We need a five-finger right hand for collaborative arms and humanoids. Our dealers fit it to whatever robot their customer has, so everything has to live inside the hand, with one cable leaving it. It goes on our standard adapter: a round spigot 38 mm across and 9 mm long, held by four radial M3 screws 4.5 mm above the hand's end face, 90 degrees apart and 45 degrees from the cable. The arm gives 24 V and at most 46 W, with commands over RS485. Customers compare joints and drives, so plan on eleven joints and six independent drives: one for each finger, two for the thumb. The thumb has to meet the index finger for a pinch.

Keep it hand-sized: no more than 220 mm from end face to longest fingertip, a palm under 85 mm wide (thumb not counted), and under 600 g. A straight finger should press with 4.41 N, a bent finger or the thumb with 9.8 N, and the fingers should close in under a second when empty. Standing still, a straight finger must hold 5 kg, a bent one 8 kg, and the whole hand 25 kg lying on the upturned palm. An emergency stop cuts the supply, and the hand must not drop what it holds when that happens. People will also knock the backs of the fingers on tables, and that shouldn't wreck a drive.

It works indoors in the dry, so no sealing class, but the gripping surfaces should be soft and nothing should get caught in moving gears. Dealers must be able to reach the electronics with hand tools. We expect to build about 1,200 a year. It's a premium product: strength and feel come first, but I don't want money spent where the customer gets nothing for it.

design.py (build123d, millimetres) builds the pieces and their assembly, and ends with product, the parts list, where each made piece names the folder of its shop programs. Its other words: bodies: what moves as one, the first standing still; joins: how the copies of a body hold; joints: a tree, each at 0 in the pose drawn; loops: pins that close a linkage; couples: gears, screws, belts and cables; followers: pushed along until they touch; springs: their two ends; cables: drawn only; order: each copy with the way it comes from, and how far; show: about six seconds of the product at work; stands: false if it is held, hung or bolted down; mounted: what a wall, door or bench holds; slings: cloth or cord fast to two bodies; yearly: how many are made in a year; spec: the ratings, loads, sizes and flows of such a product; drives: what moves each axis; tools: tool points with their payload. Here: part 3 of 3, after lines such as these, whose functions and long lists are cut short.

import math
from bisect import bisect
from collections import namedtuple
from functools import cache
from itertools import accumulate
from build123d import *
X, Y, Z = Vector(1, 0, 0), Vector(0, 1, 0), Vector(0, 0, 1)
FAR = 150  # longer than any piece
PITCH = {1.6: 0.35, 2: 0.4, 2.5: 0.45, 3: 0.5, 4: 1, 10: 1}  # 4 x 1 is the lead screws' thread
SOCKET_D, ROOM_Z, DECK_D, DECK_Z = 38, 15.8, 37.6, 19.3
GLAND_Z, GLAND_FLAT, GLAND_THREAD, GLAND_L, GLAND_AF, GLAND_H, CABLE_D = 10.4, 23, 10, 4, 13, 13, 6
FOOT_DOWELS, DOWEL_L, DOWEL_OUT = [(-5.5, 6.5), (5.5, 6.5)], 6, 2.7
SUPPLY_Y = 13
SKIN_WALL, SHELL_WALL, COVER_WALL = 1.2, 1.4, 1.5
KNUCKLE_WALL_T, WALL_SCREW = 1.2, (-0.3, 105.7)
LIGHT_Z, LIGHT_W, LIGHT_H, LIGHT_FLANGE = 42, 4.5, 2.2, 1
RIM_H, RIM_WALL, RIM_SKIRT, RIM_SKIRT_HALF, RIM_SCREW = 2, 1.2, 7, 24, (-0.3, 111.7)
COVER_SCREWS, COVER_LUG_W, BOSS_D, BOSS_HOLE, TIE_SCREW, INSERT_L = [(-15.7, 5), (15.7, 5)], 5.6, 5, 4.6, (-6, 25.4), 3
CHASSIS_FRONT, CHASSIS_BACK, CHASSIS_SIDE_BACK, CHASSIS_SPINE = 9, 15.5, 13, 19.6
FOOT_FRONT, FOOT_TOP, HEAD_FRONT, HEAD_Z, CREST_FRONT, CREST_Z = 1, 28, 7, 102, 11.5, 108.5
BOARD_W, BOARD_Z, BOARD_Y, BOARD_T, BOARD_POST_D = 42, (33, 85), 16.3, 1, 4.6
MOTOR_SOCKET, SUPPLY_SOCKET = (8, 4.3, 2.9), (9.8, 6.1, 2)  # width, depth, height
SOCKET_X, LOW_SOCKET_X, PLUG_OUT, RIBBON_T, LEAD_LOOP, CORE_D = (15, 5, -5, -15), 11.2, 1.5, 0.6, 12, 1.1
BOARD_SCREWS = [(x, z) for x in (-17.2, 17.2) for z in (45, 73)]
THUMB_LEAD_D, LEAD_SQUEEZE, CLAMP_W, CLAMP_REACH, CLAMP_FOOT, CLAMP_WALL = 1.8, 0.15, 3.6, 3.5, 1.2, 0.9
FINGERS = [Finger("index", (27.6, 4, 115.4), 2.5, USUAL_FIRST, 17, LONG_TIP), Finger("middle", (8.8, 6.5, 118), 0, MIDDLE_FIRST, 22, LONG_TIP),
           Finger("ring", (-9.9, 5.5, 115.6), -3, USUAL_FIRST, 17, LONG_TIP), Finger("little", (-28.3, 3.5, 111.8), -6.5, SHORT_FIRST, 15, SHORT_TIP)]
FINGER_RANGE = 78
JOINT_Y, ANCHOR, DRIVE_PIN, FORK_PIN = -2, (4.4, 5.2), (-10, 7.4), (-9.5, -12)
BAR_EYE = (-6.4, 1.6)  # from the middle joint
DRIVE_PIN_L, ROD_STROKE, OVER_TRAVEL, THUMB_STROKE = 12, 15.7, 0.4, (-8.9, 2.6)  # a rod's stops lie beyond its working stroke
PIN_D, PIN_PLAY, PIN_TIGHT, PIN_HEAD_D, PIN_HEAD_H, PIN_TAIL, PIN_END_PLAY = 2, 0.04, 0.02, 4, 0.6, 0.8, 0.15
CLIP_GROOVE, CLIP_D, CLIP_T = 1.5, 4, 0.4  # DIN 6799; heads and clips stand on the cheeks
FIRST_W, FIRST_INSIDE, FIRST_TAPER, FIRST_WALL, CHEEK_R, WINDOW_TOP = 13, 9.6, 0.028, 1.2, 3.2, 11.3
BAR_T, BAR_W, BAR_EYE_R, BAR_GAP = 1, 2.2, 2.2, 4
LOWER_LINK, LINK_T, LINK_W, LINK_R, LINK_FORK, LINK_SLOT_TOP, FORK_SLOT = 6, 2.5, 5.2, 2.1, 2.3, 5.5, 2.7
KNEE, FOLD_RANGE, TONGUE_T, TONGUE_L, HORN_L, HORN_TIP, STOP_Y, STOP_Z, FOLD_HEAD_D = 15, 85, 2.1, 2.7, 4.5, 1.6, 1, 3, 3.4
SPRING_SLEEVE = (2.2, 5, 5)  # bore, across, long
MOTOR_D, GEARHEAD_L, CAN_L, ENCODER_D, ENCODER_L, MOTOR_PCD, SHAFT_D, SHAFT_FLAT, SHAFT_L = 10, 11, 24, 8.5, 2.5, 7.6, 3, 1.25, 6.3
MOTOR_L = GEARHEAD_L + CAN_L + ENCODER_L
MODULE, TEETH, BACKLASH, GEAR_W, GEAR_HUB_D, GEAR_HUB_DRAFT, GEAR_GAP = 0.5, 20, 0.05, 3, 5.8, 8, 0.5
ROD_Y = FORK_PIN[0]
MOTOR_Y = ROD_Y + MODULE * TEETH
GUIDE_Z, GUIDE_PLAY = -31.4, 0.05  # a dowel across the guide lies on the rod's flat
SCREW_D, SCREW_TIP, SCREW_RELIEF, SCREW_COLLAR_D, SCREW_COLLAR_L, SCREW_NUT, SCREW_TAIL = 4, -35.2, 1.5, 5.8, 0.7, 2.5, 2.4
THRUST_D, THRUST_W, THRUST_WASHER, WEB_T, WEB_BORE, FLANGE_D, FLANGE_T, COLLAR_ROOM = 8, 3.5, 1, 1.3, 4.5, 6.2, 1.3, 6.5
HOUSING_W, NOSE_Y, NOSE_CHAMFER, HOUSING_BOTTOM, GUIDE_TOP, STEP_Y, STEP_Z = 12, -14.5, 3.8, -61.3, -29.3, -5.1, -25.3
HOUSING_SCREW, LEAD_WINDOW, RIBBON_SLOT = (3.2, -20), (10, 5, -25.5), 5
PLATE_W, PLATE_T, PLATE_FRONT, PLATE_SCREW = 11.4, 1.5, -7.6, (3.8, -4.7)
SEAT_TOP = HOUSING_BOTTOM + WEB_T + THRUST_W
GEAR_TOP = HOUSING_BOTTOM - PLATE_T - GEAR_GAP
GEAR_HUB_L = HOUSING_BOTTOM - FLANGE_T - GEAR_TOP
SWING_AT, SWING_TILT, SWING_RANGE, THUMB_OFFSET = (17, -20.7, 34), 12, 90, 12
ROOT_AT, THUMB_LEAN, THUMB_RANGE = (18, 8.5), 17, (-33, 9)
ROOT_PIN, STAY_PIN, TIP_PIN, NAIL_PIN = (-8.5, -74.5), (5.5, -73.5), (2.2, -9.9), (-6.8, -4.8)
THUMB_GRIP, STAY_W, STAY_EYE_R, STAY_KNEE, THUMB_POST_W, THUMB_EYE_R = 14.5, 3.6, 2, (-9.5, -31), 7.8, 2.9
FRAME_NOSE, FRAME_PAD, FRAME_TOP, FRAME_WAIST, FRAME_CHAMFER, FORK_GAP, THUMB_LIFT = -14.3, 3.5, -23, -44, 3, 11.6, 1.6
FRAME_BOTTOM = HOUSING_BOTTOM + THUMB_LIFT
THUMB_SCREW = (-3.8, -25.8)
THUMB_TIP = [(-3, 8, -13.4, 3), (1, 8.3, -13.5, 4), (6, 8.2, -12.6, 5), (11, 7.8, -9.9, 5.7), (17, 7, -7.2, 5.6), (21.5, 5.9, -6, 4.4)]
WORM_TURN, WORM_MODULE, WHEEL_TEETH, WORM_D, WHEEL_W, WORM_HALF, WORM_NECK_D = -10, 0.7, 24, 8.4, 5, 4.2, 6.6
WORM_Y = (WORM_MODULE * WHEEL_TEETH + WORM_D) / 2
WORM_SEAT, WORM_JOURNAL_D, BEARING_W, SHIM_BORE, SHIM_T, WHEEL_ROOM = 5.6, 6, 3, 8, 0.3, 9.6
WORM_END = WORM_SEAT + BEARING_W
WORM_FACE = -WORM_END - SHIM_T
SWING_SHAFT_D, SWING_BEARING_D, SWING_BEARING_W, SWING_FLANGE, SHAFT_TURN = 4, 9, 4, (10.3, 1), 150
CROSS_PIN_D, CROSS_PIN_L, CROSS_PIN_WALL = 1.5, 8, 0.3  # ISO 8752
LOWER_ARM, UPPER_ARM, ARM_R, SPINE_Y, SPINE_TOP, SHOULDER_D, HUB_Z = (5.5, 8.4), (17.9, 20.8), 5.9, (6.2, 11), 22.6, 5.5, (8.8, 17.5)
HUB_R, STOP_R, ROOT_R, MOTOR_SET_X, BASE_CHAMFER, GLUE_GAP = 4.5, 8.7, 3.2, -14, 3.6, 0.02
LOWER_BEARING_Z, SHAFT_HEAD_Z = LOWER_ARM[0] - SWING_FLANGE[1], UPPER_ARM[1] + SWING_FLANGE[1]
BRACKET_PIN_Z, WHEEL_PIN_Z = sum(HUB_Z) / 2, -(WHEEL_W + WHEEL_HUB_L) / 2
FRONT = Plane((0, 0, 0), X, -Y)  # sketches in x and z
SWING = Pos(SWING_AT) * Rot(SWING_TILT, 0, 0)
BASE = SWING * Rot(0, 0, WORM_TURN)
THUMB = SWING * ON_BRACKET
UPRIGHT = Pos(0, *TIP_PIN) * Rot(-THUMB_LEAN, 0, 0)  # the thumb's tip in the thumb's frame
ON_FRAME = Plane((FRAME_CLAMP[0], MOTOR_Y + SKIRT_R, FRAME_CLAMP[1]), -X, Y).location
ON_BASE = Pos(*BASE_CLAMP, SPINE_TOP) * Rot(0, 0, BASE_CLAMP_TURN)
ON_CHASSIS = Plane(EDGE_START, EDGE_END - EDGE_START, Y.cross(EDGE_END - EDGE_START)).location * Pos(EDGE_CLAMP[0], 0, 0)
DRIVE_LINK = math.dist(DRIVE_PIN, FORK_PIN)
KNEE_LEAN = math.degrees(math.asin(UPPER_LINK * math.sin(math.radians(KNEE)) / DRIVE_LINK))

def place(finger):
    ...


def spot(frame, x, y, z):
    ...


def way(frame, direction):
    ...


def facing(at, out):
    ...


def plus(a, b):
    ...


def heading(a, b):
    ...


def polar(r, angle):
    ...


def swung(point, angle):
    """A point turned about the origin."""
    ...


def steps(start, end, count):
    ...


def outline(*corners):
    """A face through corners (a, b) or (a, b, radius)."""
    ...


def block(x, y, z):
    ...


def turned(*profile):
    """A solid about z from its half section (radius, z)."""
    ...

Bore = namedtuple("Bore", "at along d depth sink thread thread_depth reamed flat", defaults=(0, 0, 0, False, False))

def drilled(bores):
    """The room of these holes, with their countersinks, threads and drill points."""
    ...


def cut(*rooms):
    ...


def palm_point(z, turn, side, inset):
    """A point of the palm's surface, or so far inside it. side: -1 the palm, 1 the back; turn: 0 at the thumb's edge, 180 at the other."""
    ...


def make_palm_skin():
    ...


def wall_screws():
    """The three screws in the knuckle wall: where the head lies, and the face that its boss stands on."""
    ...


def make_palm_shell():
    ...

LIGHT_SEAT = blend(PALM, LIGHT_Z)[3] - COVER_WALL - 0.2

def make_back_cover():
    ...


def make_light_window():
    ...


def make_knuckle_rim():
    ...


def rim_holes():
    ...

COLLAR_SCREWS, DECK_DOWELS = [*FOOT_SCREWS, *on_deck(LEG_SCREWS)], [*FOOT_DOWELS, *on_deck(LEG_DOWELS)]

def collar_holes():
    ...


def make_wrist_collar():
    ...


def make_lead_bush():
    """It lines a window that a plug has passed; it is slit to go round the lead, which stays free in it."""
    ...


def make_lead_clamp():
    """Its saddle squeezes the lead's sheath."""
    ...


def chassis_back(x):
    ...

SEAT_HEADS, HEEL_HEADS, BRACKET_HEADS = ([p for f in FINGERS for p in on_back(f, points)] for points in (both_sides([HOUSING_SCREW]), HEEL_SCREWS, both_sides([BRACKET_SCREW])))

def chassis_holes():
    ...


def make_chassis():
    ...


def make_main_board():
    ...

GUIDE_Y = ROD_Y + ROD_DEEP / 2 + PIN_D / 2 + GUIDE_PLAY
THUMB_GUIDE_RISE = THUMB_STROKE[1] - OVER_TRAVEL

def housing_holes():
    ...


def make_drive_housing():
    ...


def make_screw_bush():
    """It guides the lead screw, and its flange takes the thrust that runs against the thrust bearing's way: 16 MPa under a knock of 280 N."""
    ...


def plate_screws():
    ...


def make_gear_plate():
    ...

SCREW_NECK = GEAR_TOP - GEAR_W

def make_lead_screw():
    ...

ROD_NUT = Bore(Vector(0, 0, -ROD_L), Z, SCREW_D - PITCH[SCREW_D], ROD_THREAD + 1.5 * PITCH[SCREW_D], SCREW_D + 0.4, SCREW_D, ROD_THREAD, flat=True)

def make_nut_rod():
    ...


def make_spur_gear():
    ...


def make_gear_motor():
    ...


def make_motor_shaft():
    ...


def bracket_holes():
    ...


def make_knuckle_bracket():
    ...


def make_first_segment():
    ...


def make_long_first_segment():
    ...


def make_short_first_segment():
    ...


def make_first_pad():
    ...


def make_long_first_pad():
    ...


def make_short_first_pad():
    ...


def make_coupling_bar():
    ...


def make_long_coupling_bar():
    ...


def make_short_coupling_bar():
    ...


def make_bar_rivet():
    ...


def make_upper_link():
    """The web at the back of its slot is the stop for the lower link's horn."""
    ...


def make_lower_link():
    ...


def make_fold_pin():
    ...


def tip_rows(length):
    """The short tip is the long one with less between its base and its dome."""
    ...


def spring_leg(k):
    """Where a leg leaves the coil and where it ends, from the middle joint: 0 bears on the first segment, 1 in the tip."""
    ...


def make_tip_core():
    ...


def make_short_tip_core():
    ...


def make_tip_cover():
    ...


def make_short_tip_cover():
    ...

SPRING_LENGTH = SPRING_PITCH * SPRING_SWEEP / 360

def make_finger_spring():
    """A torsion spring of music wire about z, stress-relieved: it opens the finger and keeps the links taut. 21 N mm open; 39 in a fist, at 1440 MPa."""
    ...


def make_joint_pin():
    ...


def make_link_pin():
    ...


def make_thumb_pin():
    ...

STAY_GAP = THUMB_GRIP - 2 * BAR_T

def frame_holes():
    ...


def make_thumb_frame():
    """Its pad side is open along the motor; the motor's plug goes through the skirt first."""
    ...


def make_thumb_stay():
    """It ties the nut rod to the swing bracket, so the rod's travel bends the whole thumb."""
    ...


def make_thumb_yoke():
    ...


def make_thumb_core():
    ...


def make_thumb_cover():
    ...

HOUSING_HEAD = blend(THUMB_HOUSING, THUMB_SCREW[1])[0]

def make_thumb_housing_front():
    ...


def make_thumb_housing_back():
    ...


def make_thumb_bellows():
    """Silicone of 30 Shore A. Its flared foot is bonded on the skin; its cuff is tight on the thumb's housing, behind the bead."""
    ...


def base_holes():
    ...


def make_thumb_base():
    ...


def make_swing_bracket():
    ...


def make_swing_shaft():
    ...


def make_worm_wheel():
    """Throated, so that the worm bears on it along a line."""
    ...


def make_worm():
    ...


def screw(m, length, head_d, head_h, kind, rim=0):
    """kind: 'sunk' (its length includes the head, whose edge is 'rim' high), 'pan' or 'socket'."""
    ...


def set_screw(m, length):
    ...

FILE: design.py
def hex_nut(m, flats):
    with BuildPart() as part:
        with BuildSketch():
            RegularPolygon(flats / 2, 6, major_radius=False)
            Circle(m / 2, mode=Mode.SUBTRACT)
        extrude(amount=0.8 * m)
    return part.part


def sleeve(bore, d, length):
    return turned((bore / 2, 0), (d / 2, 0), (d / 2, length), (bore / 2, length))


def dowel(length):
    r = PIN_D / 2
    return turned((0, 0), (r - 0.1, 0), (r, 0.35), (r, length - 0.2), (r - 0.2, length), (0, length))


def make_cross_pin():
    """Its slot faces -y, along the load."""
    r, half = CROSS_PIN_D / 2, CROSS_PIN_L / 2
    with BuildPart() as pin:
        revolve(FRONT * outline(*[(a, side * z) for side in (1, -1) for a, z in [(r - CROSS_PIN_WALL, half), (r - 0.15, half), (r, half - 0.35)][::side]]), Axis.Z)
        cut(block((-0.09, 0.09), (-FAR, 0), (-FAR, FAR)))
    return pin.part


def e_clip(groove, d, t):
    with BuildPart() as clip:
        with BuildSketch():
            Circle(d / 2)
            Circle(groove / 2, mode=Mode.SUBTRACT)
            Rectangle(d, 0.85 * groove, align=(Align.MIN, Align.CENTER), mode=Mode.SUBTRACT)
        extrude(amount=t)
    return clip.part


def bearing_rings(bore, d, width):
    """Inner ring, and outer ring with its shields."""
    race, lip = bore / 2 + 0.1625 * (d - bore), d / 2 - 0.1625 * (d - bore)
    return sleeve(bore, 2 * race, width), turned((lip, 0), (d / 2, 0), (d / 2, width), (lip, width), (lip, width - 0.3), (race + 0.04, width - 0.3), (race + 0.04, 0.3), (lip, 0.3))


def thrust_rings():
    """Shaft washer with the balls in their cage, and housing washer; they stand on the shaft washer."""
    r, top = THRUST_D / 2, THRUST_W - THRUST_WASHER
    with BuildPart() as turning:
        add(sleeve(SHAFT_D, THRUST_D - 0.2, THRUST_WASHER))
        add(Pos(0, 0, THRUST_WASHER) * sleeve(SHAFT_D + 1, THRUST_D - 1, top - THRUST_WASHER - 0.04))
    return turning.part, turned((SHAFT_D / 2 + 0.1, top), (r, top), (r, THRUST_W), (SHAFT_D / 2 + 0.1, THRUST_W))


def flanged_rings():
    """The flange is at z = 0."""
    inner, outer = bearing_rings(SWING_SHAFT_D, SWING_BEARING_D, SWING_BEARING_W)
    with BuildPart() as flanged:
        add([outer, sleeve(SWING_BEARING_D - 0.5, *SWING_FLANGE)])
    return inner, flanged.part


def socket(width, depth, height):
    """A side-entry socket on the board, its mouth at y = 0 toward +y; it grips the plug's sides."""
    return block((-width / 2, width / 2), (-depth, 0), (0, height)) - plug(width - 0.04, depth, height)


def plug(width, depth, height):
    """Its rib keys it in the socket."""
    half, top = width / 2 - 0.6, height - 0.55
    with BuildPart() as part:
        add([block((-half, half), (1 - depth, PLUG_OUT), (0.3, top)), block((half - 1.4, half - 0.6), (1 - depth, PLUG_OUT), (0.3, top + 0.25))])
    return part.part


def make_cable_gland():
    with BuildPart() as gland:
        add(turned((0, -GLAND_L), (GLAND_THREAD / 2, -GLAND_L), (GLAND_THREAD / 2, 0), (5.5, 0), (5.5, 9), (6.2, 9), (6.2, GLAND_H, 2.2), (0, GLAND_H)))
        for z, height in ((0, 3), (5, 4.5)):
            with BuildSketch(Plane.XY.offset(z)):
                RegularPolygon(GLAND_AF / 2, 6, major_radius=False)
            extrude(amount=height)
        cut(*drilled([Bore(Vector(0, 0, GLAND_H), -Z, CABLE_D + 0.05, GLAND_H + GLAND_L + 1)]))
    return gland.part


# ================================================================ Places
def sideways(frame, at, x=0, turn=0):
    """A place in a finger's plane, with its z along the pivots."""
    return frame * Plane.YZ.location * Pos(*at, x) * Rot(0, 0, turn)


def lying(frame, at, toward):
    """A link whose z runs from one pivot toward another."""
    return frame * Pos(0, *at) * Rot(heading(at, toward) - 90, 0, 0)


def middle_joint(finger):
    return JOINT_Y, finger.first


def bar_eye(finger):
    return plus(middle_joint(finger), BAR_EYE)


def tip_place(finger):
    return place(finger) * Pos(0, *middle_joint(finger))


def bar_places(*fingers):
    """The two bars lie end for end, so that each takes one rivet's head and the other's tail."""
    return [at for f in fingers for at in (sideways(place(f), bar_eye(f), -BAR_GAP / 2, heading(bar_eye(f), ANCHOR)) * FLIP, sideways(place(f), ANCHOR, BAR_GAP / 2, heading(ANCHOR, bar_eye(f))))]


def pin_place(frame, at, grip, side=1):
    return sideways(frame, at) * Rot(90 - 90 * side, 0, 0) * Pos(0, 0, grip / 2)


INDEX, MIDDLE, RING, LITTLE = FINGERS
KNUCKLES = [place(f) for f in FINGERS]
FOLD_PIN = plus(FORK_PIN, polar(LOWER_LINK, heading(FORK_PIN, DRIVE_PIN) + KNEE_LEAN))
RODS, DRIVES = [*KNUCKLES, THUMB], [*KNUCKLES, THUMB * Pos(0, 0, THUMB_LIFT)]
FLIP, HALF_TOOTH = Rot(180, 0, 0), Rot(0, 0, 180 / TEETH)
WORM_AXIS = BASE * Plane((0, WORM_Y, 0), -Y, X).location
WORM = WORM_AXIS * Rot(0, 0, WHEEL_TEETH * math.remainder(SHAFT_TURN - WORM_TURN - 90, 360 / WHEEL_TEETH))
SHAFT = SWING * Rot(0, 0, SHAFT_TURN)
MOTORS = [*(d * Pos(0, MOTOR_Y, HOUSING_BOTTOM) for d in DRIVES), WORM_AXIS * Pos(0, 0, WORM_FACE) * FLIP]
MOTOR_SHAFTS = [*(m * HALF_TOOTH for m in MOTORS[:-1]), WORM * Pos(0, 0, WORM_FACE) * FLIP]
SEAT_LOW, SEAT_HIGH = Pos(0, ROD_Y, GEAR_TOP + GEAR_HUB_L), Pos(0, ROD_Y, SEAT_TOP)
THRUST_BEARINGS = [*(k * SEAT_LOW for k in KNUCKLES), DRIVES[-1] * SEAT_HIGH * FLIP]
SCREW_BUSHES = [*(k * SEAT_HIGH for k in KNUCKLES), DRIVES[-1] * SEAT_LOW * FLIP]
GUIDE_PINS = [sideways(frame, (GUIDE_Y, GUIDE_Z + rise), -HOUSING_W / 2) for frame, rise in (*((k, 0) for k in KNUCKLES), (THUMB, THUMB_GUIDE_RISE))]
CLAMPS = [THUMB * ON_FRAME, BASE * ON_BASE, ON_CHASSIS]
SWING_BEARINGS = [SWING * Pos(0, 0, LOWER_BEARING_Z), SWING * Pos(0, 0, SHAFT_HEAD_Z) * FLIP]
WORM_BEARINGS = [WORM_AXIS * Pos(0, 0, z) for z in (WORM_SEAT, -WORM_END)]
RIVETS = [pin_place(place(f), at, BAR_GAP + 2 * BAR_T, side) for f in FINGERS for at, side in ((ANCHOR, 1), (bar_eye(f), -1))]
JOINT_PINS = [pin_place(place(f), at, FIRST_W) for f in FINGERS for at in ((0, 0), middle_joint(f))]
LINK_PINS = [pin_place(k, FORK_PIN, LINK_W) for k in KNUCKLES]
THUMB_PINS = [pin_place(THUMB, at, THUMB_GRIP, side) for at, side in ((ROOT_PIN, -1), (STAY_PIN, -1), (TIP_PIN, 1), (NAIL_PIN, 1), (FORK_PIN, 1))]
CLIPS = [pin * Pos(0, 0, -grip - PIN_END_PLAY - 0.025 - CLIP_T) for pins, grip in ((JOINT_PINS, FIRST_W), (LINK_PINS, LINK_W), (THUMB_PINS, THUMB_GRIP)) for pin in pins]
SPRINGS = [sideways(place(f), middle_joint(f), -SPRING_LENGTH / 2) for f in FINGERS]
BOARD = Plane((0, BOARD_Y, sum(BOARD_Z) / 2), -X, Y).location
BOARD_EDGE = (BOARD_Z[1] - BOARD_Z[0]) / 2 - 0.6
MOTOR_SOCKETS = [*(Pos(-x, BOARD_EDGE, BOARD_T) for x in SOCKET_X), *(Pos(side * LOW_SOCKET_X, -BOARD_EDGE, BOARD_T) * Rot(0, 0, 180) for side in (-1, 1))]
BUSHES = [*(k * Plane((0, chassis_back(k.position.X) - k.position.Y, LEAD_WINDOW[2]), X, Y).location for k in KNUCKLES), Pos(0, SUPPLY_Y, ROOM_Z) * FLIP]
SUPPLY_AT = Pos(0, -BOARD_EDGE, BOARD_T) * Rot(0, 0, 180)

if __name__ == "__main__":
    first, pad, core, cover, bar, gear = make_first_segment(), make_first_pad(), make_tip_core(), make_tip_cover(), make_coupling_bar(), make_spur_gear()
    long_bar, short_bar, housing, bracket = make_long_coupling_bar(), make_short_coupling_bar(), make_drive_housing(), make_knuckle_bracket()
    upper, lower, spring, stay = make_upper_link(), make_lower_link(), make_finger_spring(), make_thumb_stay()
    rod, lead_screw, plate, motor, shaft = make_nut_rod(), make_lead_screw(), make_gear_plate(), make_gear_motor(), make_motor_shaft()
    thumb_motor, thumb_shaft, swing_motor, swing_motor_shaft = make_gear_motor(), make_motor_shaft(), make_gear_motor(), make_motor_shaft()
    joint_pin, link_pin, thumb_pin, clip = make_joint_pin(), make_link_pin(), make_thumb_pin(), e_clip(CLIP_GROOVE, CLIP_D, CLIP_T)
    rivet, fold_pin, drive_pin, guide_pin, short_dowel, mandrel = make_bar_rivet(), make_fold_pin(), dowel(DRIVE_PIN_L), dowel(HOUSING_W), dowel(DOWEL_L), sleeve(*SPRING_SLEEVE)
    sunk = {length: screw(1.6, length, 3, 0, "sunk", 0.3) for length in (4, 6, 14)}
    pan = {length: screw(2, length, 4, 1.6, "pan") for length in (4, 6, 8, 20)}
    screw_bush, cross_pin, lead_clamp, clamp_screw = make_screw_bush(), make_cross_pin(), make_lead_clamp(), screw(1.6, 4, 3.2, 1.3, "pan")
    seat_screw, collar_screw, nut, set_3 = screw(2, 6, 4.48, 0, "sunk"), screw(3, 8, 5.5, 3, "socket"), hex_nut(SCREW_NUT, 5), set_screw(2.5, 3)
    thrust, swing_rings, worm_rings = thrust_rings(), flanged_rings(), bearing_rings(WORM_JOURNAL_D, MOTOR_D, BEARING_W)
    insert, small_insert = (turned((m / 2, 0), (m / 2 + 0.5, 0), (m / 2 + 0.5, -INSERT_L), (m / 2, -INSERT_L)) for m in (2, 1.6))
    motor_socket, motor_plug, bush = socket(*MOTOR_SOCKET), plug(*MOTOR_SOCKET), make_lead_bush()
    assembly = Compound(children=[
        Location() * make_wrist_collar(),  # Wrist collar-1
        Location() * make_chassis(),  # Chassis-1
        Location() * make_back_cover(),  # Back cover-1
        Location() * make_knuckle_rim(),  # Knuckle rim-1
        Location() * make_palm_shell(),  # Palm shell-1
        Location() * make_palm_skin(),  # Palm skin-1
        Location() * make_thumb_bellows(),  # Thumb bellows-1
        Plane((0, LIGHT_SEAT, LIGHT_Z), -X, Y).location * make_light_window(),  # Light window-1
        BOARD * make_main_board(),  # Main board-1
        *[BOARD * at * motor_socket for at in MOTOR_SOCKETS],  # Motor socket
        *[BOARD * at * motor_plug for at in MOTOR_SOCKETS],  # Motor plug
        BOARD * SUPPLY_AT * socket(*SUPPLY_SOCKET),  # Supply socket-1
        BOARD * SUPPLY_AT * plug(*SUPPLY_SOCKET),  # Supply plug-1
        Plane((0, GLAND_FLAT, GLAND_Z), Z, Y).location * make_cable_gland(),  # Cable gland-1
        *[at * bush for at in BUSHES],  # Lead bush
        *[k * housing for k in KNUCKLES],  # Drive housing
        *[d * Pos(0, *FORK_PIN) * rod for d in RODS],  # Nut rod
        *[d * Pos(0, ROD_Y, 0) * lead_screw for d in DRIVES],  # Lead screw
        *[d * Pos(0, 0, HOUSING_BOTTOM - PLATE_T) * plate for d in DRIVES],  # Gear plate
        *[d * at * gear for d in DRIVES for at in (Pos(0, ROD_Y, GEAR_TOP), Pos(0, MOTOR_Y, SCREW_NECK) * HALF_TOOTH * FLIP)],  # Spur gear
        *[at * motor for at in MOTORS[:4]],  # Gear motor
        *[at * shaft for at in MOTOR_SHAFTS[:4]],  # Gear motor shaft
        MOTORS[4] * thumb_motor,  # Thumb motor-1
        MOTOR_SHAFTS[4] * thumb_shaft,  # Thumb motor shaft-1
        MOTORS[5] * swing_motor,  # Swing motor-1
        MOTOR_SHAFTS[5] * swing_motor_shaft,  # Swing motor shaft-1
        *[at * screw_bush for at in SCREW_BUSHES],  # Screw bush
        *[at * thrust[0] for at in THRUST_BEARINGS],  # Thrust bearing inner
        *[at * thrust[1] for at in THRUST_BEARINGS],  # Thrust bearing outer
        *[d * Pos(0, ROD_Y, SCREW_NECK) * FLIP * nut for d in DRIVES],  # Gear nut
        *[at * guide_pin for at in GUIDE_PINS],  # Guide pin
        *[d * Pos(x, y, HOUSING_BOTTOM - PLATE_T) * FLIP * sunk[4] for d in DRIVES for x, y in plate_screws()],  # Plate screw
        *[k * bracket for k in KNUCKLES],  # Knuckle bracket
        *[place(f) * first for f in (INDEX, RING)],  # First segment
        place(MIDDLE) * make_long_first_segment(),  # Long first segment-1
        place(LITTLE) * make_short_first_segment(),  # Short first segment-1
        *[place(f) * pad for f in (INDEX, RING)],  # First pad
        place(MIDDLE) * make_long_first_pad(),  # Long first pad-1
        place(LITTLE) * make_short_first_pad(),  # Short first pad-1
        *[tip_place(f) * core for f in (INDEX, MIDDLE, RING)],  # Tip core
        *[tip_place(f) * cover for f in (INDEX, MIDDLE, RING)],  # Tip cover
        tip_place(LITTLE) * make_short_tip_core(),  # Short tip core-1
        tip_place(LITTLE) * make_short_tip_cover(),  # Short tip cover-1
        *[at * bar for at in bar_places(INDEX, RING)],  # Coupling bar
        *[at * long_bar for at in bar_places(MIDDLE)],  # Long coupling bar
        *[at * short_bar for at in bar_places(LITTLE)],  # Short coupling bar
        *[at * rivet for at in RIVETS],  # Bar rivet
        *[lying(k, FORK_PIN, FOLD_PIN) * lower for k in KNUCKLES],  # Lower link
        *[lying(k, FOLD_PIN, DRIVE_PIN) * upper for k in KNUCKLES],  # Upper link
        *[sideways(k, DRIVE_PIN, -DRIVE_PIN_L / 2) * drive_pin for k in KNUCKLES],  # Drive pin
        *[pin_place(k, FOLD_PIN, LINK_W, -1) * fold_pin for k in KNUCKLES],  # Fold pin
        *[at * spring for at in SPRINGS],  # Finger spring
        *[sideways(place(f), middle_joint(f), -SPRING_SLEEVE[2] / 2) * mandrel for f in FINGERS],  # Spring sleeve
        *[at * joint_pin for at in JOINT_PINS],  # Joint pin
        *[at * link_pin for at in LINK_PINS],  # Link pin
        *[at * thumb_pin for at in THUMB_PINS],  # Thumb pin
        *[at * clip for at in CLIPS],  # Pin clip
        THUMB * make_thumb_frame(),  # Thumb frame-1
        THUMB * make_thumb_housing_front(),  # Thumb housing front-1
        THUMB * make_thumb_housing_back(),  # Thumb housing back-1
        *[sideways(THUMB, (0, 0), x) * stay for x in (-THUMB_GRIP / 2, STAY_GAP / 2)],  # Thumb stay
        lying(THUMB, FORK_PIN, NAIL_PIN) * make_thumb_yoke(),  # Thumb yoke-1
        THUMB * UPRIGHT * make_thumb_core(),  # Thumb core-1
        THUMB * UPRIGHT * make_thumb_cover(),  # Thumb cover-1
        BASE * make_thumb_base(),  # Thumb base-1
        SWING * make_swing_bracket(),  # Swing bracket-1
        SHAFT * make_swing_shaft(),  # Swing shaft-1
        SHAFT * make_worm_wheel(),  # Worm wheel-1
        WORM * make_worm(),  # Worm-1
        *[at * swing_rings[0] for at in SWING_BEARINGS],  # Swing bearing inner
        *[at * swing_rings[1] for at in SWING_BEARINGS],  # Swing bearing outer
        *[at * worm_rings[0] for at in WORM_BEARINGS],  # Worm bearing inner
        *[at * worm_rings[1] for at in WORM_BEARINGS],  # Worm bearing outer
        WORM_AXIS * Pos(0, 0, WORM_FACE) * sleeve(SHIM_BORE, MOTOR_D - 0.05, SHIM_T),  # Shim-1
        *[SHAFT * Pos(0, 0, z) * Rot(0, 90, 0) * cross_pin for z in (BRACKET_PIN_Z, WHEEL_PIN_Z)],  # Cross pin
        BASE * Pos(MOTOR_SET_X, WORM_Y, MOTOR_D / 2 + 3) * set_3,  # Set screw-1
        *[at * lead_clamp for at in CLAMPS],  # Lead clamp
        *[at * Pos(0, 0, CLAMP_FOOT) * clamp_screw for at in CLAMPS],  # Clamp screw
        *[Pos(*p, ROOM_Z) * FLIP * collar_screw for p in COLLAR_SCREWS],  # Collar screw
        *[Pos(*p, DECK_Z + DOWEL_OUT - DOWEL_L) * short_dowel for p in DECK_DOWELS],  # Deck dowel
        *[facing(p, Y) * seat_screw for p in SEAT_HEADS],  # Seat screw
        *[facing(p, Y) * sunk[6] for p in HEEL_HEADS],  # Heel screw
        *[facing(p, Y) * pan[6] for p in BRACKET_HEADS],  # Bracket screw
        *[facing((x, BOARD_Y + BOARD_T, z), Y) * pan[4] for x, z in BOARD_SCREWS],  # Board screw
        *[Pos(*p, ROOM_Z) * FLIP * pan[8] for p in COVER_SCREWS],  # Cover screw
        facing((TIE_SCREW[0], CHASSIS_BACK, TIE_SCREW[1]), Y) * pan[20],  # Tie screw-1
        *[at * insert for at in (*(Pos(*p, DECK_Z) * FLIP for p in COVER_SCREWS), facing((TIE_SCREW[0], FOOT_FRONT, TIE_SCREW[1]), Y))],  # Insert
        facing((WALL_SCREW[0], CHASSIS_BACK, WALL_SCREW[1]), -Y) * small_insert,  # Small insert-1
        *[facing(head, -Y) * sunk[6] for head, seat in wall_screws()[:2]],  # Wall screw
        facing(wall_screws()[2][0], -Y) * sunk[14],  # Long wall screw-1
        facing((RIM_SCREW[0], CREST_FRONT, RIM_SCREW[1]), -Y) * sunk[6],  # Rim screw-1
        *[THUMB * facing((side * HOUSING_HEAD, *THUMB_SCREW), side * X) * sunk[6] for side in (-1, 1)],  # Thumb screw
    ])


# ================================================================ Product
def named(piece, *numbers):
    return [f"{piece}-{n}" for n in numbers]


def pair(piece, n):
    """The two copies that belong to finger or drive n."""
    return named(piece, 2 * n - 1, 2 * n)


def made(material, finish, **more):
    return {"material": material, "finish": finish, **more}


def thread(male, d, start, end):
    return {"male": male, "d": d, "pitch": PITCH[d], "from": list(start), "to": list(end)}


def threads(bores):
    return [thread(False, b.thread, b.at, b.at + b.along * b.thread_depth) for b in bores if b.thread]


def small_screw(length):
    return {"bought": f"countersunk screw ISO 7046 M1.6 x {length}, stainless A2", "material": "stainless steel 304", "finish": "stainless steel", "grams": round(0.016 * (length + 1), 2),
            "threads": [thread(True, 1.6, (0, 0, -1), (0, 0, -length))]}


def gear_motor(name, gearing):
    unit = {"bought": f"coreless DC gear motor 10 x 24 mm, {VOLTS} V, {MOTOR_RPM} rpm, {MOTOR_OHMS} ohm, planetary {gearing}:1 for {GEARHEAD_RPM} rpm, with magnetic encoder", "finish": "steel"}
    face = [thread(False, 1.6, (side * MOTOR_PCD / 2, 0, 0), (side * MOTOR_PCD / 2, 0, 3.2)) for side in (-1, 1)]
    return {name: {**unit, "grams": 13.5, "threads": face}, f"{name} shaft": {**unit, "grams": 0.5}}


def motor_copies(n):
    """Case and shaft of drive n."""
    name, number = ("Gear motor", n) if n <= len(FINGERS) else (("Thumb motor", "Swing motor")[n - len(FINGERS) - 1], 1)
    return [f"{name}-{number}", f"{name} shaft-{number}"]


def drive(joint, n, gain, speed):
    """gain: the joint's torque over the motor's, after all losses but the gearhead's."""
    return {"joint": joint, "by": motor_copies(n), "speed": speed, **{word: round(amps * MOTOR_KT * GEARHEAD_EFFICIENCY * gain, 2) for word, amps in (FINGER_AMPS if n <= len(FINGERS) else THUMB_AMPS).items()}}


def finger_arm(angle):
    """The rod's travel a radian at this angle of the knuckle."""
    y, z = swung(DRIVE_PIN, angle)
    return z * math.tan(math.asin((y - ROD_Y) / DRIVE_LINK)) - y


def screw_gain(gearing, arm):
    return gearing * SPUR_EFFICIENCY * SCREW_EFFICIENCY * 2 * math.pi * arm / PITCH[SCREW_D]


def hinge(name, on, moves, frame, at, axis=X, **more):
    return {"name": name, "type": "hinge", "on": on, "moves": moves, "at": list(spot(frame, *at)), "axis": list(way(frame, axis)), **more}


def loop(a, b, frame, at):
    return {"between": [a, b], "at": list(spot(frame, 0, *at)), "axis": list(way(frame, X))}


def put(copies, frame=Location(), side=None, travel=30, **more):
    step = {"put": [copies] if isinstance(copies, str) else copies, **more}
    return step if side is None else {**step, "from": list(way(frame, side)), "travel": travel}


def clamp_steps(n):
    return [put(f"{piece}-{n}", CLAMPS[n - 1], Z, 6) for piece in ("Lead clamp", "Clamp screw")]


def pose(knuckles, bend, swing):
    return {"move": {**{f"{f.name} knuckle": angle for f, angle in zip(FINGERS, knuckles)}, "thumb bend": bend, "thumb swing": swing}, "seconds": 1}


def finger_pad(finger):
    z, _, front, _ = tip_rows(finger.tip)[-2]
    return spot(tip_place(finger), 0, front, z)


def bearing(name, n):
    return [f"{name} bearing inner-{n}", f"{name} bearing outer-{n}"]


def cable(d, finish, *stations):
    """Stations: body, point and heading."""
    return {"d": d, "finish": finish, "through": [[body, list(Vector(at)), list(Vector(along).normalized())] for body, at, along in stations]}


def into_plug(at, size, x=0):
    return "palm", spot(BOARD * at, x, PLUG_OUT, size[2] / 2), way(BOARD * at, -Y)


def motor_leads():
    plugs, z = [into_plug(at, MOTOR_SOCKET) for at in MOTOR_SOCKETS], LEAD_WINDOW[2]
    leads = []
    for frame, end in zip(KNUCKLES, plugs):  # a loop above the board lets the plug go through its window before the finger is seated
        start, (x, y, top) = spot(frame, 0, MOTOR_Y + ENCODER_D / 2, z), end[1]
        back = chassis_back(start.X)
        rise = Vector(start.X + math.copysign(1.6, x), back + 2.5, start.Z + 2.8)
        leads.append([("palm", start, Y), ("palm", (start.X, back, start.Z), Y), ("palm", rise, Z), ("palm", (rise.X, rise.Y, top + LEAD_LOOP), Z),
                      ("palm", ((rise.X + x) / 2, y - 1.4, top + LEAD_LOOP + abs(rise.X - x) / 2), (x - rise.X, y - rise.Y, 0)), ("palm", (x, y - 0.4, top + LEAD_LOOP), -Z), end])
    tail = spot(MOTORS[5], 0, 0, MOTOR_L - ENCODER_L / 2) + way(BASE, Y) * ENCODER_D / 2
    swing = [("palm", tail, way(BASE, Y)), ("palm", (-22.5, 9.5, 35), (0.4, 1, -0.8)), ("palm", (-17.5, 15.5, 29.5), (1, 0.8, -0.3)), plugs[5]]
    cores = [in_clamp("palm", CLAMPS[2], -1)[1], ("palm", (19.2, 15, 36), (-0.4, 0.1, -1)), ("palm", (16.3, 16.3, 29.3), (-1, 0.6, -0.6)), plugs[4]]  # the thumb's, from the end of their sheath
    return [*leads, cores, swing]


def in_clamp(body, at, along):
    """Where the lead enters a clamp and leaves it; along: 1 or -1, its way on the clamp's y."""
    return [(body, spot(at, CLAMP_REACH, side * along * CLAMP_W / 2, THUMB_LEAD_D / 2), way(at, Y * along)) for side in (-1, 1)]

def thumb_lead():
    """Between the first two clamps it lies in a loop over the swing axis, with slack for both of the thumb's axes; then it bows round the end of the base, 4 clear of the index finger's gears."""
    on = lambda body, frame, *stations: [(body, spot(frame, *at), way(frame, along)) for at, along in stations]
    return [*on("thumb", THUMB, ((2.9, 4.3, FRAME_BOTTOM + MOTOR_L - ENCODER_L / 2), (0.7, 0.1, -1)), ((4.7, 4.45, -31), -Z), ((4.7, 4.45, -41), -Z)), *in_clamp("thumb", CLAMPS[0], -1),
            *on("thumb base", SWING, ((2.6, -12.1, 23), (-0.8, 0, -0.6)), ((-4.8, -8, 20.8), (-0.55, 0.8, 0.15)), ((-4.3, 0.3, 23.4), (0.6, 0.8, 0.15))), *in_clamp("palm", CLAMPS[1], 1),
            *on("palm", BASE, ((9.6, 14.3, 21.7), (0.8, 0.3, -0.55)), ((14.5, 14.9, 14.2), (0.2, 0, -1)), ((13.3, 16.6, 5.4), (-0.4, 0.45, -0.8)), ((6.4, 22, 0.2), (-0.9, 0.45, -0.2))), *in_clamp("palm", CLAMPS[2], -1)]


def supply_cables():
    """The jacket is gripped in the gland; its four cores go up through the collar and the chassis' channel."""
    inside = GLAND_FLAT - GLAND_L
    cores = [cable(CORE_D, f"{colour} rubber", ("palm", (1.2 * k, inside, GLAND_Z), -Y), ("palm", (1.2 * k, SUPPLY_Y, ROOM_Z - 0.5), Z), ("palm", (1.2 * k, SUPPLY_Y, DECK_Z + 2), Z),
                   into_plug(SUPPLY_AT, SUPPLY_SOCKET, 1.5 * k)) for k, colour in zip(steps(-1.5, 1.5, 3), ("red", "black", "yellow", "green"))]
    return [cable(CABLE_D, "black rubber", ("palm", (0, GLAND_FLAT + GLAND_H, GLAND_Z), -Y), ("palm", (0, inside, GLAND_Z), -Y)), *cores]


PALM_MIDDLE = palm_point(75, 90, -1, SKIN_WALL)
THUMB_PAD = spot(THUMB * UPRIGHT, 0, THUMB_TIP[-2][3], THUMB_TIP[-2][0])
ALUMINIUM, HARD_STRIP, HARD_STEEL = "aluminium 6061-T6", "stainless spring steel 301", "stainless steel 420"
ANODISED, BLACK_METAL, BLACK_PLASTIC, BLACK_RUBBER, BRIGHT = "black anodised", "#1d1d1d paint", "#191919 plastic", "#202020 rubber", "stainless steel"
# The motor gives 2.7 N mm all day (1.9 W, into its aluminium seat) and, for the half second that ends a grip, 5.0 in a finger and 3.8 in the thumb; then the screw holds, and it is switched off
VOLTS, MOTOR_RPM, MOTOR_OHMS = 24, 15000, 60
FINGER_AMPS, THUMB_AMPS = {"rated": 0.18, "peak": 0.33}, {"rated": 0.18, "peak": 0.25}
# The controller holds it to its gearhead's speed, at which a finger's rod makes its stroke in 0.94 s
GEARHEAD_RPM, FINGER_GEARING, THUMB_GEARING, SWING_GEARING = 12000, 12, 16, 23
MOTOR_KT = VOLTS / (MOTOR_RPM * math.pi / 30)
# Screws, gears and worm run in MoS2 grease, with a friction of 0.12; the spur gears' loss includes the bush's
GEARHEAD_EFFICIENCY, SPUR_EFFICIENCY, SCREW_EFFICIENCY, WORM_EFFICIENCY = 0.8, 0.92, 0.4, 0.39
# The drives are rated where the rod's arm is shortest: in a full fist, and with the thumb wide open. Their speeds are the empty hand's, over the whole stroke
FINGER_ARM, THUMB_ARM = finger_arm(FINGER_RANGE), 10.9
BEARINGS = {"Thrust": ("thrust ball bearing F3-8M 3 x 8 x 3.5, 590 N static", 0.55, 0.35),
            "Swing": ("flanged ball bearing F684ZZ 4 x 9 x 4", 0.35, 0.75), "Worm": ("ball bearing MR106ZZ 6 x 10 x 3", 0.3, 0.45)}
MADE = {
    "Wrist collar": made(ALUMINIUM, ANODISED, threads=threads(collar_holes())),
    "Chassis": made(ALUMINIUM, "aluminium", threads=threads(chassis_holes())),
    "Back cover": made("ABS", BLACK_PLASTIC),
    "Knuckle rim": made("zinc", "chrome", threads=threads(rim_holes())),
    "Palm shell": made("ABS", BLACK_PLASTIC),
    "Palm skin": made("silicone", BLACK_RUBBER),
    "Thumb bellows": made("silicone", BLACK_RUBBER),
    "Light window": made("PC", "#19b36b plastic"),
    "Main board": made("FR4", "green plastic"),
    "Drive housing": made(ALUMINIUM, ANODISED, threads=threads(housing_holes())),
    "Nut rod": made("brass C360", "nickel", threads=threads([ROD_NUT])),
    "Lead screw": made(HARD_STEEL, BRIGHT, threads=[thread(True, SCREW_D, (0, 0, SCREW_TIP), (0, 0, SEAT_TOP + SCREW_COLLAR_L + SCREW_RELIEF)),
                                                     thread(True, SCREW_NUT, (0, 0, SCREW_NECK - SCREW_TAIL), (0, 0, SCREW_NECK + 0.1))]),
    "Gear plate": made(HARD_STEEL, BRIGHT),
    "Spur gear": made("sintered steel", "steel"),
    "Knuckle bracket": made("aluminium A380", BLACK_METAL, threads=threads(bracket_holes())),
    **{name: made("alloy steel 42CrMo4", "blackened steel") for name in ("Lower link", "Upper link")},
    **{name: made("aluminium A380", BLACK_METAL) for name in ("First segment", "Long first segment", "Short first segment", "Tip core", "Short tip core")},
    **{name: made("silicone", BLACK_RUBBER) for name in ("Tip cover", "Short tip cover", "Thumb cover", "First pad", "Long first pad", "Short first pad")},
    **{name: made(HARD_STRIP, BRIGHT) for name in ("Coupling bar", "Long coupling bar", "Short coupling bar")},
    "Finger spring": made("spring steel", "blackened steel", flexible=True),
    **{name: made(HARD_STEEL, BRIGHT) for name in ("Joint pin", "Link pin", "Thumb pin")},
    "Thumb frame": made(ALUMINIUM, ANODISED, threads=threads(frame_holes())),
    **{name: made("ABS", BLACK_PLASTIC) for name in ("Thumb housing front", "Thumb housing back")},
    **{name: made(ALUMINIUM, ANODISED) for name in ("Thumb yoke", "Thumb core")},
    "Thumb stay": made(HARD_STRIP, BRIGHT),
    "Thumb base": made(ALUMINIUM, ANODISED, threads=threads(base_holes())),
    "Swing bracket": made("aluminium 7075-T6", ANODISED),
    "Swing shaft": made(HARD_STEEL, BRIGHT),
    "Screw bush": made("phosphor bronze", "bronze"),
    "Worm": made(HARD_STEEL, BRIGHT),
    "Lead bush": made("silicone", BLACK_RUBBER),
    "Bar rivet": made("stainless steel 304", BRIGHT, set=True),  # from bright-drawn bar: the shank carries the bars' pull, and the tail still flows when it is set
    "Fold pin": made(HARD_STEEL, BRIGHT),
    "Lead clamp": made("ABS", BLACK_PLASTIC),
}
BOUGHT = {
    **gear_motor("Gear motor", FINGER_GEARING), **gear_motor("Thumb motor", THUMB_GEARING), **gear_motor("Swing motor", SWING_GEARING),
    "Worm wheel": {"bought": f"throated worm wheel, module {WORM_MODULE}, {WHEEL_TEETH} teeth, right hand, bore 4 H7, hub with cross hole", "material": "phosphor bronze", "finish": "bronze", "grams": 11},
    "Cross pin": {"bought": "slotted spring pin ISO 8752 1.5 x 8, heavy duty, 1.58 kN", "material": "spring steel", "finish": "oiled spring steel", "grams": 0.066, "flexible": True},
    **{f"{name} bearing {part}": {"bought": size, "material": "bearing steel 100Cr6", "finish": "steel", "grams": grams}
       for name, (size, *rings) in BEARINGS.items() for part, grams in zip(("inner", "outer"), rings)},
    "Cable gland": {"bought": "brass cable gland M10 x 1, short thread, cable 4 to 6.5 mm", "material": "brass C360", "finish": "chrome", "grams": 7,
                    "threads": [thread(True, GLAND_THREAD, (0, 0, 0), (0, 0, -GLAND_L))]},
    "Shim": {"bought": "shim ring 8 x 10 x 0.3, steel", "material": "spring steel", "finish": "steel", "grams": 0.07},
    "Spring sleeve": {"bought": "round nylon spacer 2.2 x 5 x 5", "material": "PA6", "finish": BLACK_PLASTIC, "grams": 0.09},
    "Pin clip": {"bought": "DIN6799 1.5", "finish": "stainless steel"},
    **{f"{name} {part}": {"bought": f"{kind} {part}, {rating}", "material": "PA6", "finish": "ivory plastic", "grams": grams}
       for name, kind, rating in (("Motor", "JST SH 6-pin", "1 A 50 V"), ("Supply", "Molex Pico-Lock 4-pin", "3 A 150 V")) for part, grams in (("socket", 0.1), ("plug", 0.07))},
    **{name: {"bought": f"hardened dowel pin 2 m6 x {length}, steel, ISO 8734", "material": "hardened steel, 60 HRC", "finish": "ground steel", "grams": round(0.025 * length, 2)}
       for name, length in (("Deck dowel", DOWEL_L), ("Drive pin", DRIVE_PIN_L), ("Guide pin", HOUSING_W))},
    "Plate screw": small_screw(4), "Long wall screw": small_screw(14), **{name: small_screw(6) for name in ("Wall screw", "Rim screw", "Thumb screw", "Heel screw")},
    **{name: {"bought": size} for name, size in {
        "Gear nut": "ISO4032 M2.5", "Set screw": "ISO4026 M2.5x3", "Collar screw": "ISO4762 M3x8", "Seat screw": "ISO10642 M2x6", "Board screw": "ISO7045 M2x4",
        "Bracket screw": "ISO7045 M2x6", "Clamp screw": "ISO7045 M1.6x4", "Cover screw": "ISO7045 M2x8", "Tie screw": "ISO7045 M2x20", "Insert": "INSERT M2x3", "Small insert": "INSERT M1.6x3"}.items()},
}
# First segment, tip core, tip cover, coupling bars and pad of each finger
FINGER_COPIES = [("First segment-1", "Tip core-1", "Tip cover-1", pair("Coupling bar", 1), "First pad-1"), ("Long first segment-1", "Tip core-2", "Tip cover-2", pair("Long coupling bar", 1), "Long first pad-1"),
                 ("First segment-2", "Tip core-3", "Tip cover-3", pair("Coupling bar", 2), "First pad-2"), ("Short first segment-1", "Short tip core-1", "Short tip cover-1", pair("Short coupling bar", 1), "Short first pad-1")]
SOCKETS, PLUGS = ([*named(f"Motor {part}", *range(1, 7)), f"Supply {part}-1"] for part in ("socket", "plug"))
bodies, joins, joints, loops, couples, followers, springs, drives, groups, fitting = {"palm": ["Wrist collar-1", "Chassis-1"]}, [], [], [], [], [], [], [], [], []


def add_drive(n, name, carrier, housing, stroke, pulls):
    """Motor, gears, lead screw and nut rod in their housing. Under a rod that pulls, the bush lies above the web and the thrust bearing below."""
    lead_screw, rod, plate, guide, bush, frame = *(f"{piece}-{n}" for piece in ("Lead screw", "Nut rod", "Gear plate", "Guide pin", "Screw bush")), DRIVES[n - 1]
    (motor, shaft), (wheel, pinion), (inner, outer) = motor_copies(n), pair("Spur gear", n), bearing("Thrust", n)
    plate_screws = named("Plate screw", *range(4 * n - 3, 4 * n + 1))
    bodies[carrier] += [housing, motor, plate, guide, bush, outer, *plate_screws]
    bodies.update({f"{name} rod": [rod], f"{name} screw": [lead_screw, wheel, f"Gear nut-{n}", inner], f"{name} rotor": [shaft, pinion]})
    joins.extend([[pinion, shaft, "glue"], [guide, housing, "press"], [bush, housing, "press"], [f"Gear nut-{n}", lead_screw, "glue"]])  # threadlocker keeps the nut where the screw just runs without play
    joints.extend([{**hinge(f"{name} rod", carrier, f"{name} rod", frame, (0, *FORK_PIN), Z, range=stroke), "type": "slide"},
                   hinge(f"{name} screw", carrier, f"{name} screw", frame, (0, ROD_Y, HOUSING_BOTTOM + pulls * THRUST_W), Z),
                   hinge(f"{name} rotor", carrier, f"{name} rotor", frame, (0, MOTOR_Y, HOUSING_BOTTOM), Z)])
    couples.extend([{"follows": f"{name} screw", "drive": f"{name} rod", "ratio": -360 / PITCH[SCREW_D], "between": [lead_screw, rod]},
                    {"follows": f"{name} rotor", "drive": f"{name} screw", "ratio": -1, "between": [pinion, wheel]}])
    thrust, spindle = put([inner, outer], frame, -Z if pulls else Z, 40), put(lead_screw, frame, Z, 60)
    groups.append({"group": f"{name} drive", "steps": [
        put(housing), put(bush, frame, Z if pulls else -Z, 40), *((spindle, thrust) if pulls else (thrust, spindle)), put(rod, frame, Z, 35), put(guide, frame, X, 16), put([motor, shaft], frame, -Z, 60),
        put(plate, frame, -Z, 25), put(plate_screws, frame, -Z, 25), put(wheel, frame, -Z, 25), put(f"Gear nut-{n}", frame, -Z, 20), put(pinion, frame, -Z, 25)]})


def add_finger(n, finger, first, core, cover, bars, pad):
    name, frame = finger.name, place(finger)
    bracket, lower, upper, pin, fold_pin, link_pin, spring, mandrel = (
        f"{piece}-{n}" for piece in ("Knuckle bracket", "Lower link", "Upper link", "Drive pin", "Fold pin", "Link pin", "Finger spring", "Spring sleeve"))
    rivets, pins, clips, link_clip = pair("Bar rivet", n), pair("Joint pin", n), pair("Pin clip", n), f"Pin clip-{len(JOINT_PINS) + n}"
    add_drive(n, name, "palm", f"Drive housing-{n}", [-ROD_STROKE - OVER_TRAVEL, OVER_TRAVEL], pulls=True)
    bodies[f"{name} rod"] += [link_pin, link_clip]
    bodies.update({f"{name} first": [first, pad, spring, mandrel, *pins, *clips], f"{name} tip": [core, cover], f"{name} bars": [*bars, *rivets],
                   f"{name} lower link": [lower], f"{name} upper link": [upper, pin, fold_pin]})
    joins.extend([[cover, core, "overmould"], [pad, first, "glue"], [pin, upper, "press"], [fold_pin, upper, "press"], *([rivet, bar, "stake"] for rivet, bar in zip(rivets, bars))])
    joints.extend([hinge(f"{name} knuckle", "palm", f"{name} first", frame, (0, 0, 0), range=[0, FINGER_RANGE]),
                   hinge(f"{name} middle", f"{name} first", f"{name} tip", frame, (0, *middle_joint(finger))),
                   hinge(f"{name} bars", "palm", f"{name} bars", frame, (0, *ANCHOR)),
                   hinge(f"{name} fork", f"{name} rod", f"{name} lower link", frame, (0, *FORK_PIN)),
                   hinge(f"{name} fold", f"{name} lower link", f"{name} upper link", frame, (0, *FOLD_PIN), range=[-FOLD_RANGE, 0], holds_by=[lower, upper])])
    # The spring's pull keeps the two links on their stop and the drive pin at the end of its slot; only a blow moves them from there
    followers.append({"joint": f"{name} fold", "between": [upper, lower], "toward": 1})
    loops.extend([loop(f"{name} bars", f"{name} tip", frame, bar_eye(finger)), loop(f"{name} upper link", f"{name} first", frame, DRIVE_PIN)])
    ends = [list(spot(SPRINGS[n - 1], *spring_leg(k)[1], k * SPRING_LENGTH)) for k in (0, 1)]
    springs.append({"copy": spring, "from": [f"{name} first", ends[0]], "to": [f"{name} tip", ends[1]]})
    drives.append(drive(f"{name} knuckle", n, screw_gain(FINGER_GEARING, FINGER_ARM), 82))
    groups.extend([{"group": f"{name} spring", "steps": [put(mandrel), put(spring, frame, X, 8)]},
                   {"group": f"{name} segment", "steps": [put(first), put(pad, frame, -Y, 10)]},
                   {"group": f"{name} tip", "steps": [put(core), put(cover, in_place="poured"), put(f"@{name} spring", frame, -Z, 20)]},  # the cover is moulded on its core
                   {"group": f"{name} links", "steps": [put(upper), put(lower, frame, -Z, 20), put(fold_pin, frame, -X, 10)]},
                   {"group": f"{name} finger", "steps": [
                       put(bracket), put(bars[0], frame, -X, 10), put(bars[1], frame, X, 10), put(rivets[0], frame, X, 12), put(f"@{name} segment", frame, Vector(0, -0.2, 1).normalized(), 50), put(pins[0], frame, X, 18),
                       put(f"@{name} tip", frame, Z, 25), put(pins[1], frame, X, 18), put(rivets[1], frame, -X, 12), put(clips, frame, -Y, 20),
                       put(f"@{name} links", frame, -Z, 25), put(pin, frame, -X, 16), put(f"@{name} drive", frame, -Z, 15), put(link_pin, frame, X, 12), put(link_clip, frame, -Y, 12)]}])
    fitting.extend([put(f"@{name} finger", frame, -Y, 40), *(put(pair(piece, n), frame, Y, 15) for piece in ("Seat screw", "Heel screw", "Bracket screw"))])  # the bracket is pushed down on the housing first


for number, (finger, copies) in enumerate(zip(FINGERS, FINGER_COPIES), 1):
    add_finger(number, finger, *copies)

bodies.update({
    "thumb base": ["Swing bracket-1", "Swing shaft-1", "Worm wheel-1", *pair("Cross pin", 1), *pair("Swing bearing inner", 1)],
    "worm": ["Worm-1", "Swing motor shaft-1", *pair("Worm bearing inner", 1)],
    "thumb": ["Thumb housing front-1", "Thumb housing back-1", *pair("Thumb screw", 1), "Thumb pin-1", "Pin clip-13", "Lead clamp-1", "Clamp screw-1"],
    "thumb stays": [*pair("Thumb stay", 1), *named("Thumb pin", 2, 5), *named("Pin clip", 14, 17)],
    "thumb yoke": ["Thumb yoke-1"],
    "thumb tip": ["Thumb core-1", "Thumb cover-1", *named("Thumb pin", 3, 4), *named("Pin clip", 15, 16)]})
joints += [hinge("thumb swing", "palm", "thumb base", SWING, (0, 0, sum(HUB_Z) / 2), -Z, range=[0, SWING_RANGE]),
           hinge("worm", "palm", "worm", WORM_AXIS, (0, 0, 0), -Z),
           hinge("thumb bend", "thumb base", "thumb", THUMB, (0, *ROOT_PIN), -X, range=list(THUMB_RANGE))]
add_drive(5, "thumb", "thumb", "Thumb frame-1", list(THUMB_STROKE), pulls=False)
joints += [hinge("thumb stays", "thumb base", "thumb stays", THUMB, (0, *STAY_PIN)), hinge("thumb tip", "thumb", "thumb tip", THUMB, (0, *TIP_PIN), -X),
           hinge("thumb yoke", "thumb rod", "thumb yoke", THUMB, (0, *FORK_PIN))]
loops += [loop("thumb stays", "thumb rod", THUMB, FORK_PIN), loop("thumb yoke", "thumb tip", THUMB, NAIL_PIN)]
couples.append({"follows": "worm", "drive": "thumb swing", "ratio": WHEEL_TEETH, "between": ["Worm-1", "Worm wheel-1"]})
drives += [drive("thumb bend", 5, screw_gain(THUMB_GEARING, THUMB_ARM), 45), drive("thumb swing", 6, SWING_GEARING * WHEEL_TEETH * WORM_EFFICIENCY, 130)]
# Every nut, set screw and screw in metal has a drop of threadlocker; the glue on pinions, bearings and the swing motor is a retaining compound, that on the bellows, the bushes and the pads a silicone adhesive
joins += [["Thumb cover-1", "Thumb core-1", "overmould"], ["Light window-1", "Back cover-1", "glue"], ["Palm skin-1", "Palm shell-1", "snap"], ["Thumb bellows-1", "Palm skin-1", "glue"],
          *(join for socket_copy, plug_copy in zip(SOCKETS, PLUGS) for join in ([socket_copy, "Main board-1", "solder"], [plug_copy, socket_copy, "press"])),  # the plugs hold by their own locks
          *([insert, "Back cover-1", "press"] for insert in (*pair("Insert", 1), "Small insert-1")), ["Insert-3", "Palm shell-1", "press"],  # the knurled inserts are melted in
          *([dowel_copy, "Wrist collar-1", "press"] for dowel_copy in named("Deck dowel", 1, 2, 3, 4)), *([inner, "Worm-1", "glue"] for inner in pair("Worm bearing inner", 1)),
          *([bush_copy, "Chassis-1", "glue"] for bush_copy in named("Lead bush", 1, 2, 3, 4)), ["Lead bush-5", "Wrist collar-1", "glue"],
          *([copy, "Thumb base-1", "glue"] for copy in (*pair("Swing bearing outer", 1), *pair("Worm bearing outer", 1), "Swing motor-1")),
          *([pin, held, "press"] for pin, hub in zip(pair("Cross pin", 1), ("Swing bracket-1", "Worm wheel-1")) for held in (hub, "Swing shaft-1"))]
groups += [
    {"group": "thumb tip", "steps": [put("Thumb core-1"), put("Thumb cover-1", THUMB * UPRIGHT, Z, 35)]},
    {"group": "thumb", "steps": [
        put("@thumb drive"), *clamp_steps(1), put("Thumb yoke-1", THUMB, Z, 20), put("Thumb stay-1", THUMB, -X, 10), put("Thumb stay-2", THUMB, X, 10),
        put("@thumb tip", THUMB, Z, 25), put(named("Thumb pin", 3, 4, 5), THUMB, X, 20), put(named("Pin clip", 15, 16, 17), THUMB, -Y, 20),
        put("Thumb housing front-1", THUMB, -X, 20), put("Thumb housing back-1", THUMB, X, 20), put("Thumb screw-1", THUMB, -X, 10), put("Thumb screw-2", THUMB, X, 10)]},
    {"group": "worm", "steps": [put("Worm-1"), put(bearing("Worm", 1), BASE, X, 8), put(bearing("Worm", 2), BASE, -X, 8)]},
    {"group": "swing unit", "steps": [
        put("Thumb base-1"), put("@worm", BASE, -X, 35), put("Shim-1", BASE, -X, 15), put(motor_copies(6), BASE, -X, 25), put("Set screw-1", BASE, Z, 8),
        put("Swing bracket-1", BASE, -Y, 25), put(bearing("Swing", 1), SWING, -Z, 30), put(bearing("Swing", 2), SWING, Z, 10),
        put("Worm wheel-1", path=[list(way(BASE, -Z)), list(way(BASE, -25 * Y))]), put("Swing shaft-1", SWING, Z, 35), put("Cross pin-1", SHAFT, X, 10), put("Cross pin-2", SHAFT, -X, 10)]},
    {"group": "back", "steps": [put("Back cover-1"), put(pair("Insert", 1), side=-Z, travel=8), put("Small insert-1", side=-Y, travel=20), put("Light window-1", side=-Y, travel=25)]},
    {"group": "shell", "steps": [put("Palm shell-1"), put("Insert-3", side=Y, travel=15)]},
    {"group": "board", "steps": [put("Main board-1"), put(SOCKETS, side=Y, travel=10)]},
    {"group": "hand", "steps": [put("Chassis-1"), *fitting, put(named("Lead bush", 1, 2, 3, 4), side=Y, travel=8), put("@board", side=Y, travel=15), put(named("Board screw", 1, 2, 3, 4), side=Y, travel=10), put(PLUGS[:4], side=Z, travel=5),
                                put("Knuckle rim-1", side=Y), put("Rim screw-1", side=-Y, travel=40)]}]

product = {
    "name": "Five-finger robot hand, 11 joints, 6 drives",
    "yearly": 1200,
    "pieces": {**{name: {"folder": name.lower().replace(" ", "_"), **entry} for name, entry in MADE.items()}, **BOUGHT},
    "bodies": bodies, "joins": joins, "joints": joints, "loops": loops, "couples": couples, "followers": followers, "springs": springs, "drives": drives,
    "slings": [["Thumb bellows-1", "palm", "thumb"]],  # a rubber boot: its folds open as the thumb moves, and it stretches by a tenth at the very end; it is no stop
    # Rails: 24 V, 2 A from the arm, through gland, supply plug, a slow 2 A fuse and a series diode to the six H-bridges; 3.3 V, 0.15 A from the board's step-down converter.
    # Each motor has a DRV8870, pulsed at 100 kHz: the controller holds its current to 0.33 A in the fingers and 0.25 A in the thumb, and the bridge itself cuts each pulse a tenth above that. Six at their peak draw 1.8 A at any speed.
    # Each has a six-core lead: two motor cores, 3.3 V, 0 V and the encoder's A and B to the controller's inputs.
    # The screws and the worm lock themselves, so there are no brakes; the arm's stop circuit cuts the 24 V. Two cores carry RS485, through a TVS array at the supply plug.
    # When the supply falls, the controller brakes the motors and stores their counts, so a grip outlasts a stop. It homes only on command, on the guide pins and the swing bracket's stop, at a third of the peak current.
    "cables": [*(cable(RIBBON_T, "grey rubber", *lead) for lead in motor_leads()), cable(THUMB_LEAD_D, "grey rubber", *thumb_lead()), *supply_cables()],
    "order": [*groups, put("Wrist collar-1"), put(named("Deck dowel", 1, 2, 3, 4), side=Z, travel=8), put("Cable gland-1", side=Y, travel=10), put("Lead bush-5", side=-Z, travel=22),
              put("@swing unit", side=Z, travel=10), put(named("Collar screw", 5, 6), side=-Z), put("@hand", path=[[0, 0, DOWEL_OUT + 0.5], [0, 60, 0]]), put(named("Collar screw", 1, 2, 3, 4), side=-Z),
              put("@thumb", THUMB, Z, 40), put(named("Thumb pin", 1, 2), THUMB, -X, 20), put(named("Pin clip", 13, 14), THUMB, -Y, 12), put(PLUGS[4:], side=-Z, travel=7), *clamp_steps(2), *clamp_steps(3),
              put("@shell", path=[[0, -14, 0], [-14, -4, 0], [0, -60, 0]]), put("Tie screw-1", side=Y), put(pair("Wall screw", 1), side=-Y, travel=30),
              put("Palm skin-1", path=[[0, -18, 0], [-14, 0, 0], [0, -60, 0]]),  # it is stretched over the thumb
              put("Thumb bellows-1", along="Thumb housing front-1"), put("@back", side=Y), put(pair("Cover screw", 1), side=-Z), put("Long wall screw-1", side=-Y, travel=40)],
    "show": [pose((0, 0, 0, 0), -30, 0), pose([FINGER_RANGE] * 4, -6, 85), pose((0, 0, 0, 0), -25, 30), pose((40, 10, 5, 0), 2, 30), pose((0, *[FINGER_RANGE] * 3), -15, 0), pose((0, 0, 0, 0), 0, 0)],
    "tools": [{"on": "Palm shell-1", "at": list(PALM_MIDDLE), "payload_kg": 25}, {"on": "Thumb cover-1", "at": list(THUMB_PAD), "payload_kg": 1},
              *({"on": copies[2], "at": list(finger_pad(f)), "payload_kg": 0.45} for f, copies in zip(FINGERS, FINGER_COPIES))],
    "stands": False, "mounted": ["Wrist collar-1"],
    "spec": {"grams": 486, "volts": VOLTS, "watts": 46,
             "loads": [{"on": "Palm shell-1", "newtons": 245, "way": [0, 1, 0], "at": list(PALM_MIDDLE)}, {"on": "Chassis-1", "newtons": 245, "way": [0, 1, 0], "at": [0, HEAD_FRONT, CREST_Z]},
                       {"on": "Tip core-2", "newtons": 49, "way": [0, 1, 0], "at": list(finger_pad(MIDDLE))},
                       {"joint": "middle knuckle", "newton_metres": 5.4}]},  # 8 kg on the pad in a fist, where the pad travels 69 mm a radian: the rod pulls 590 N
}
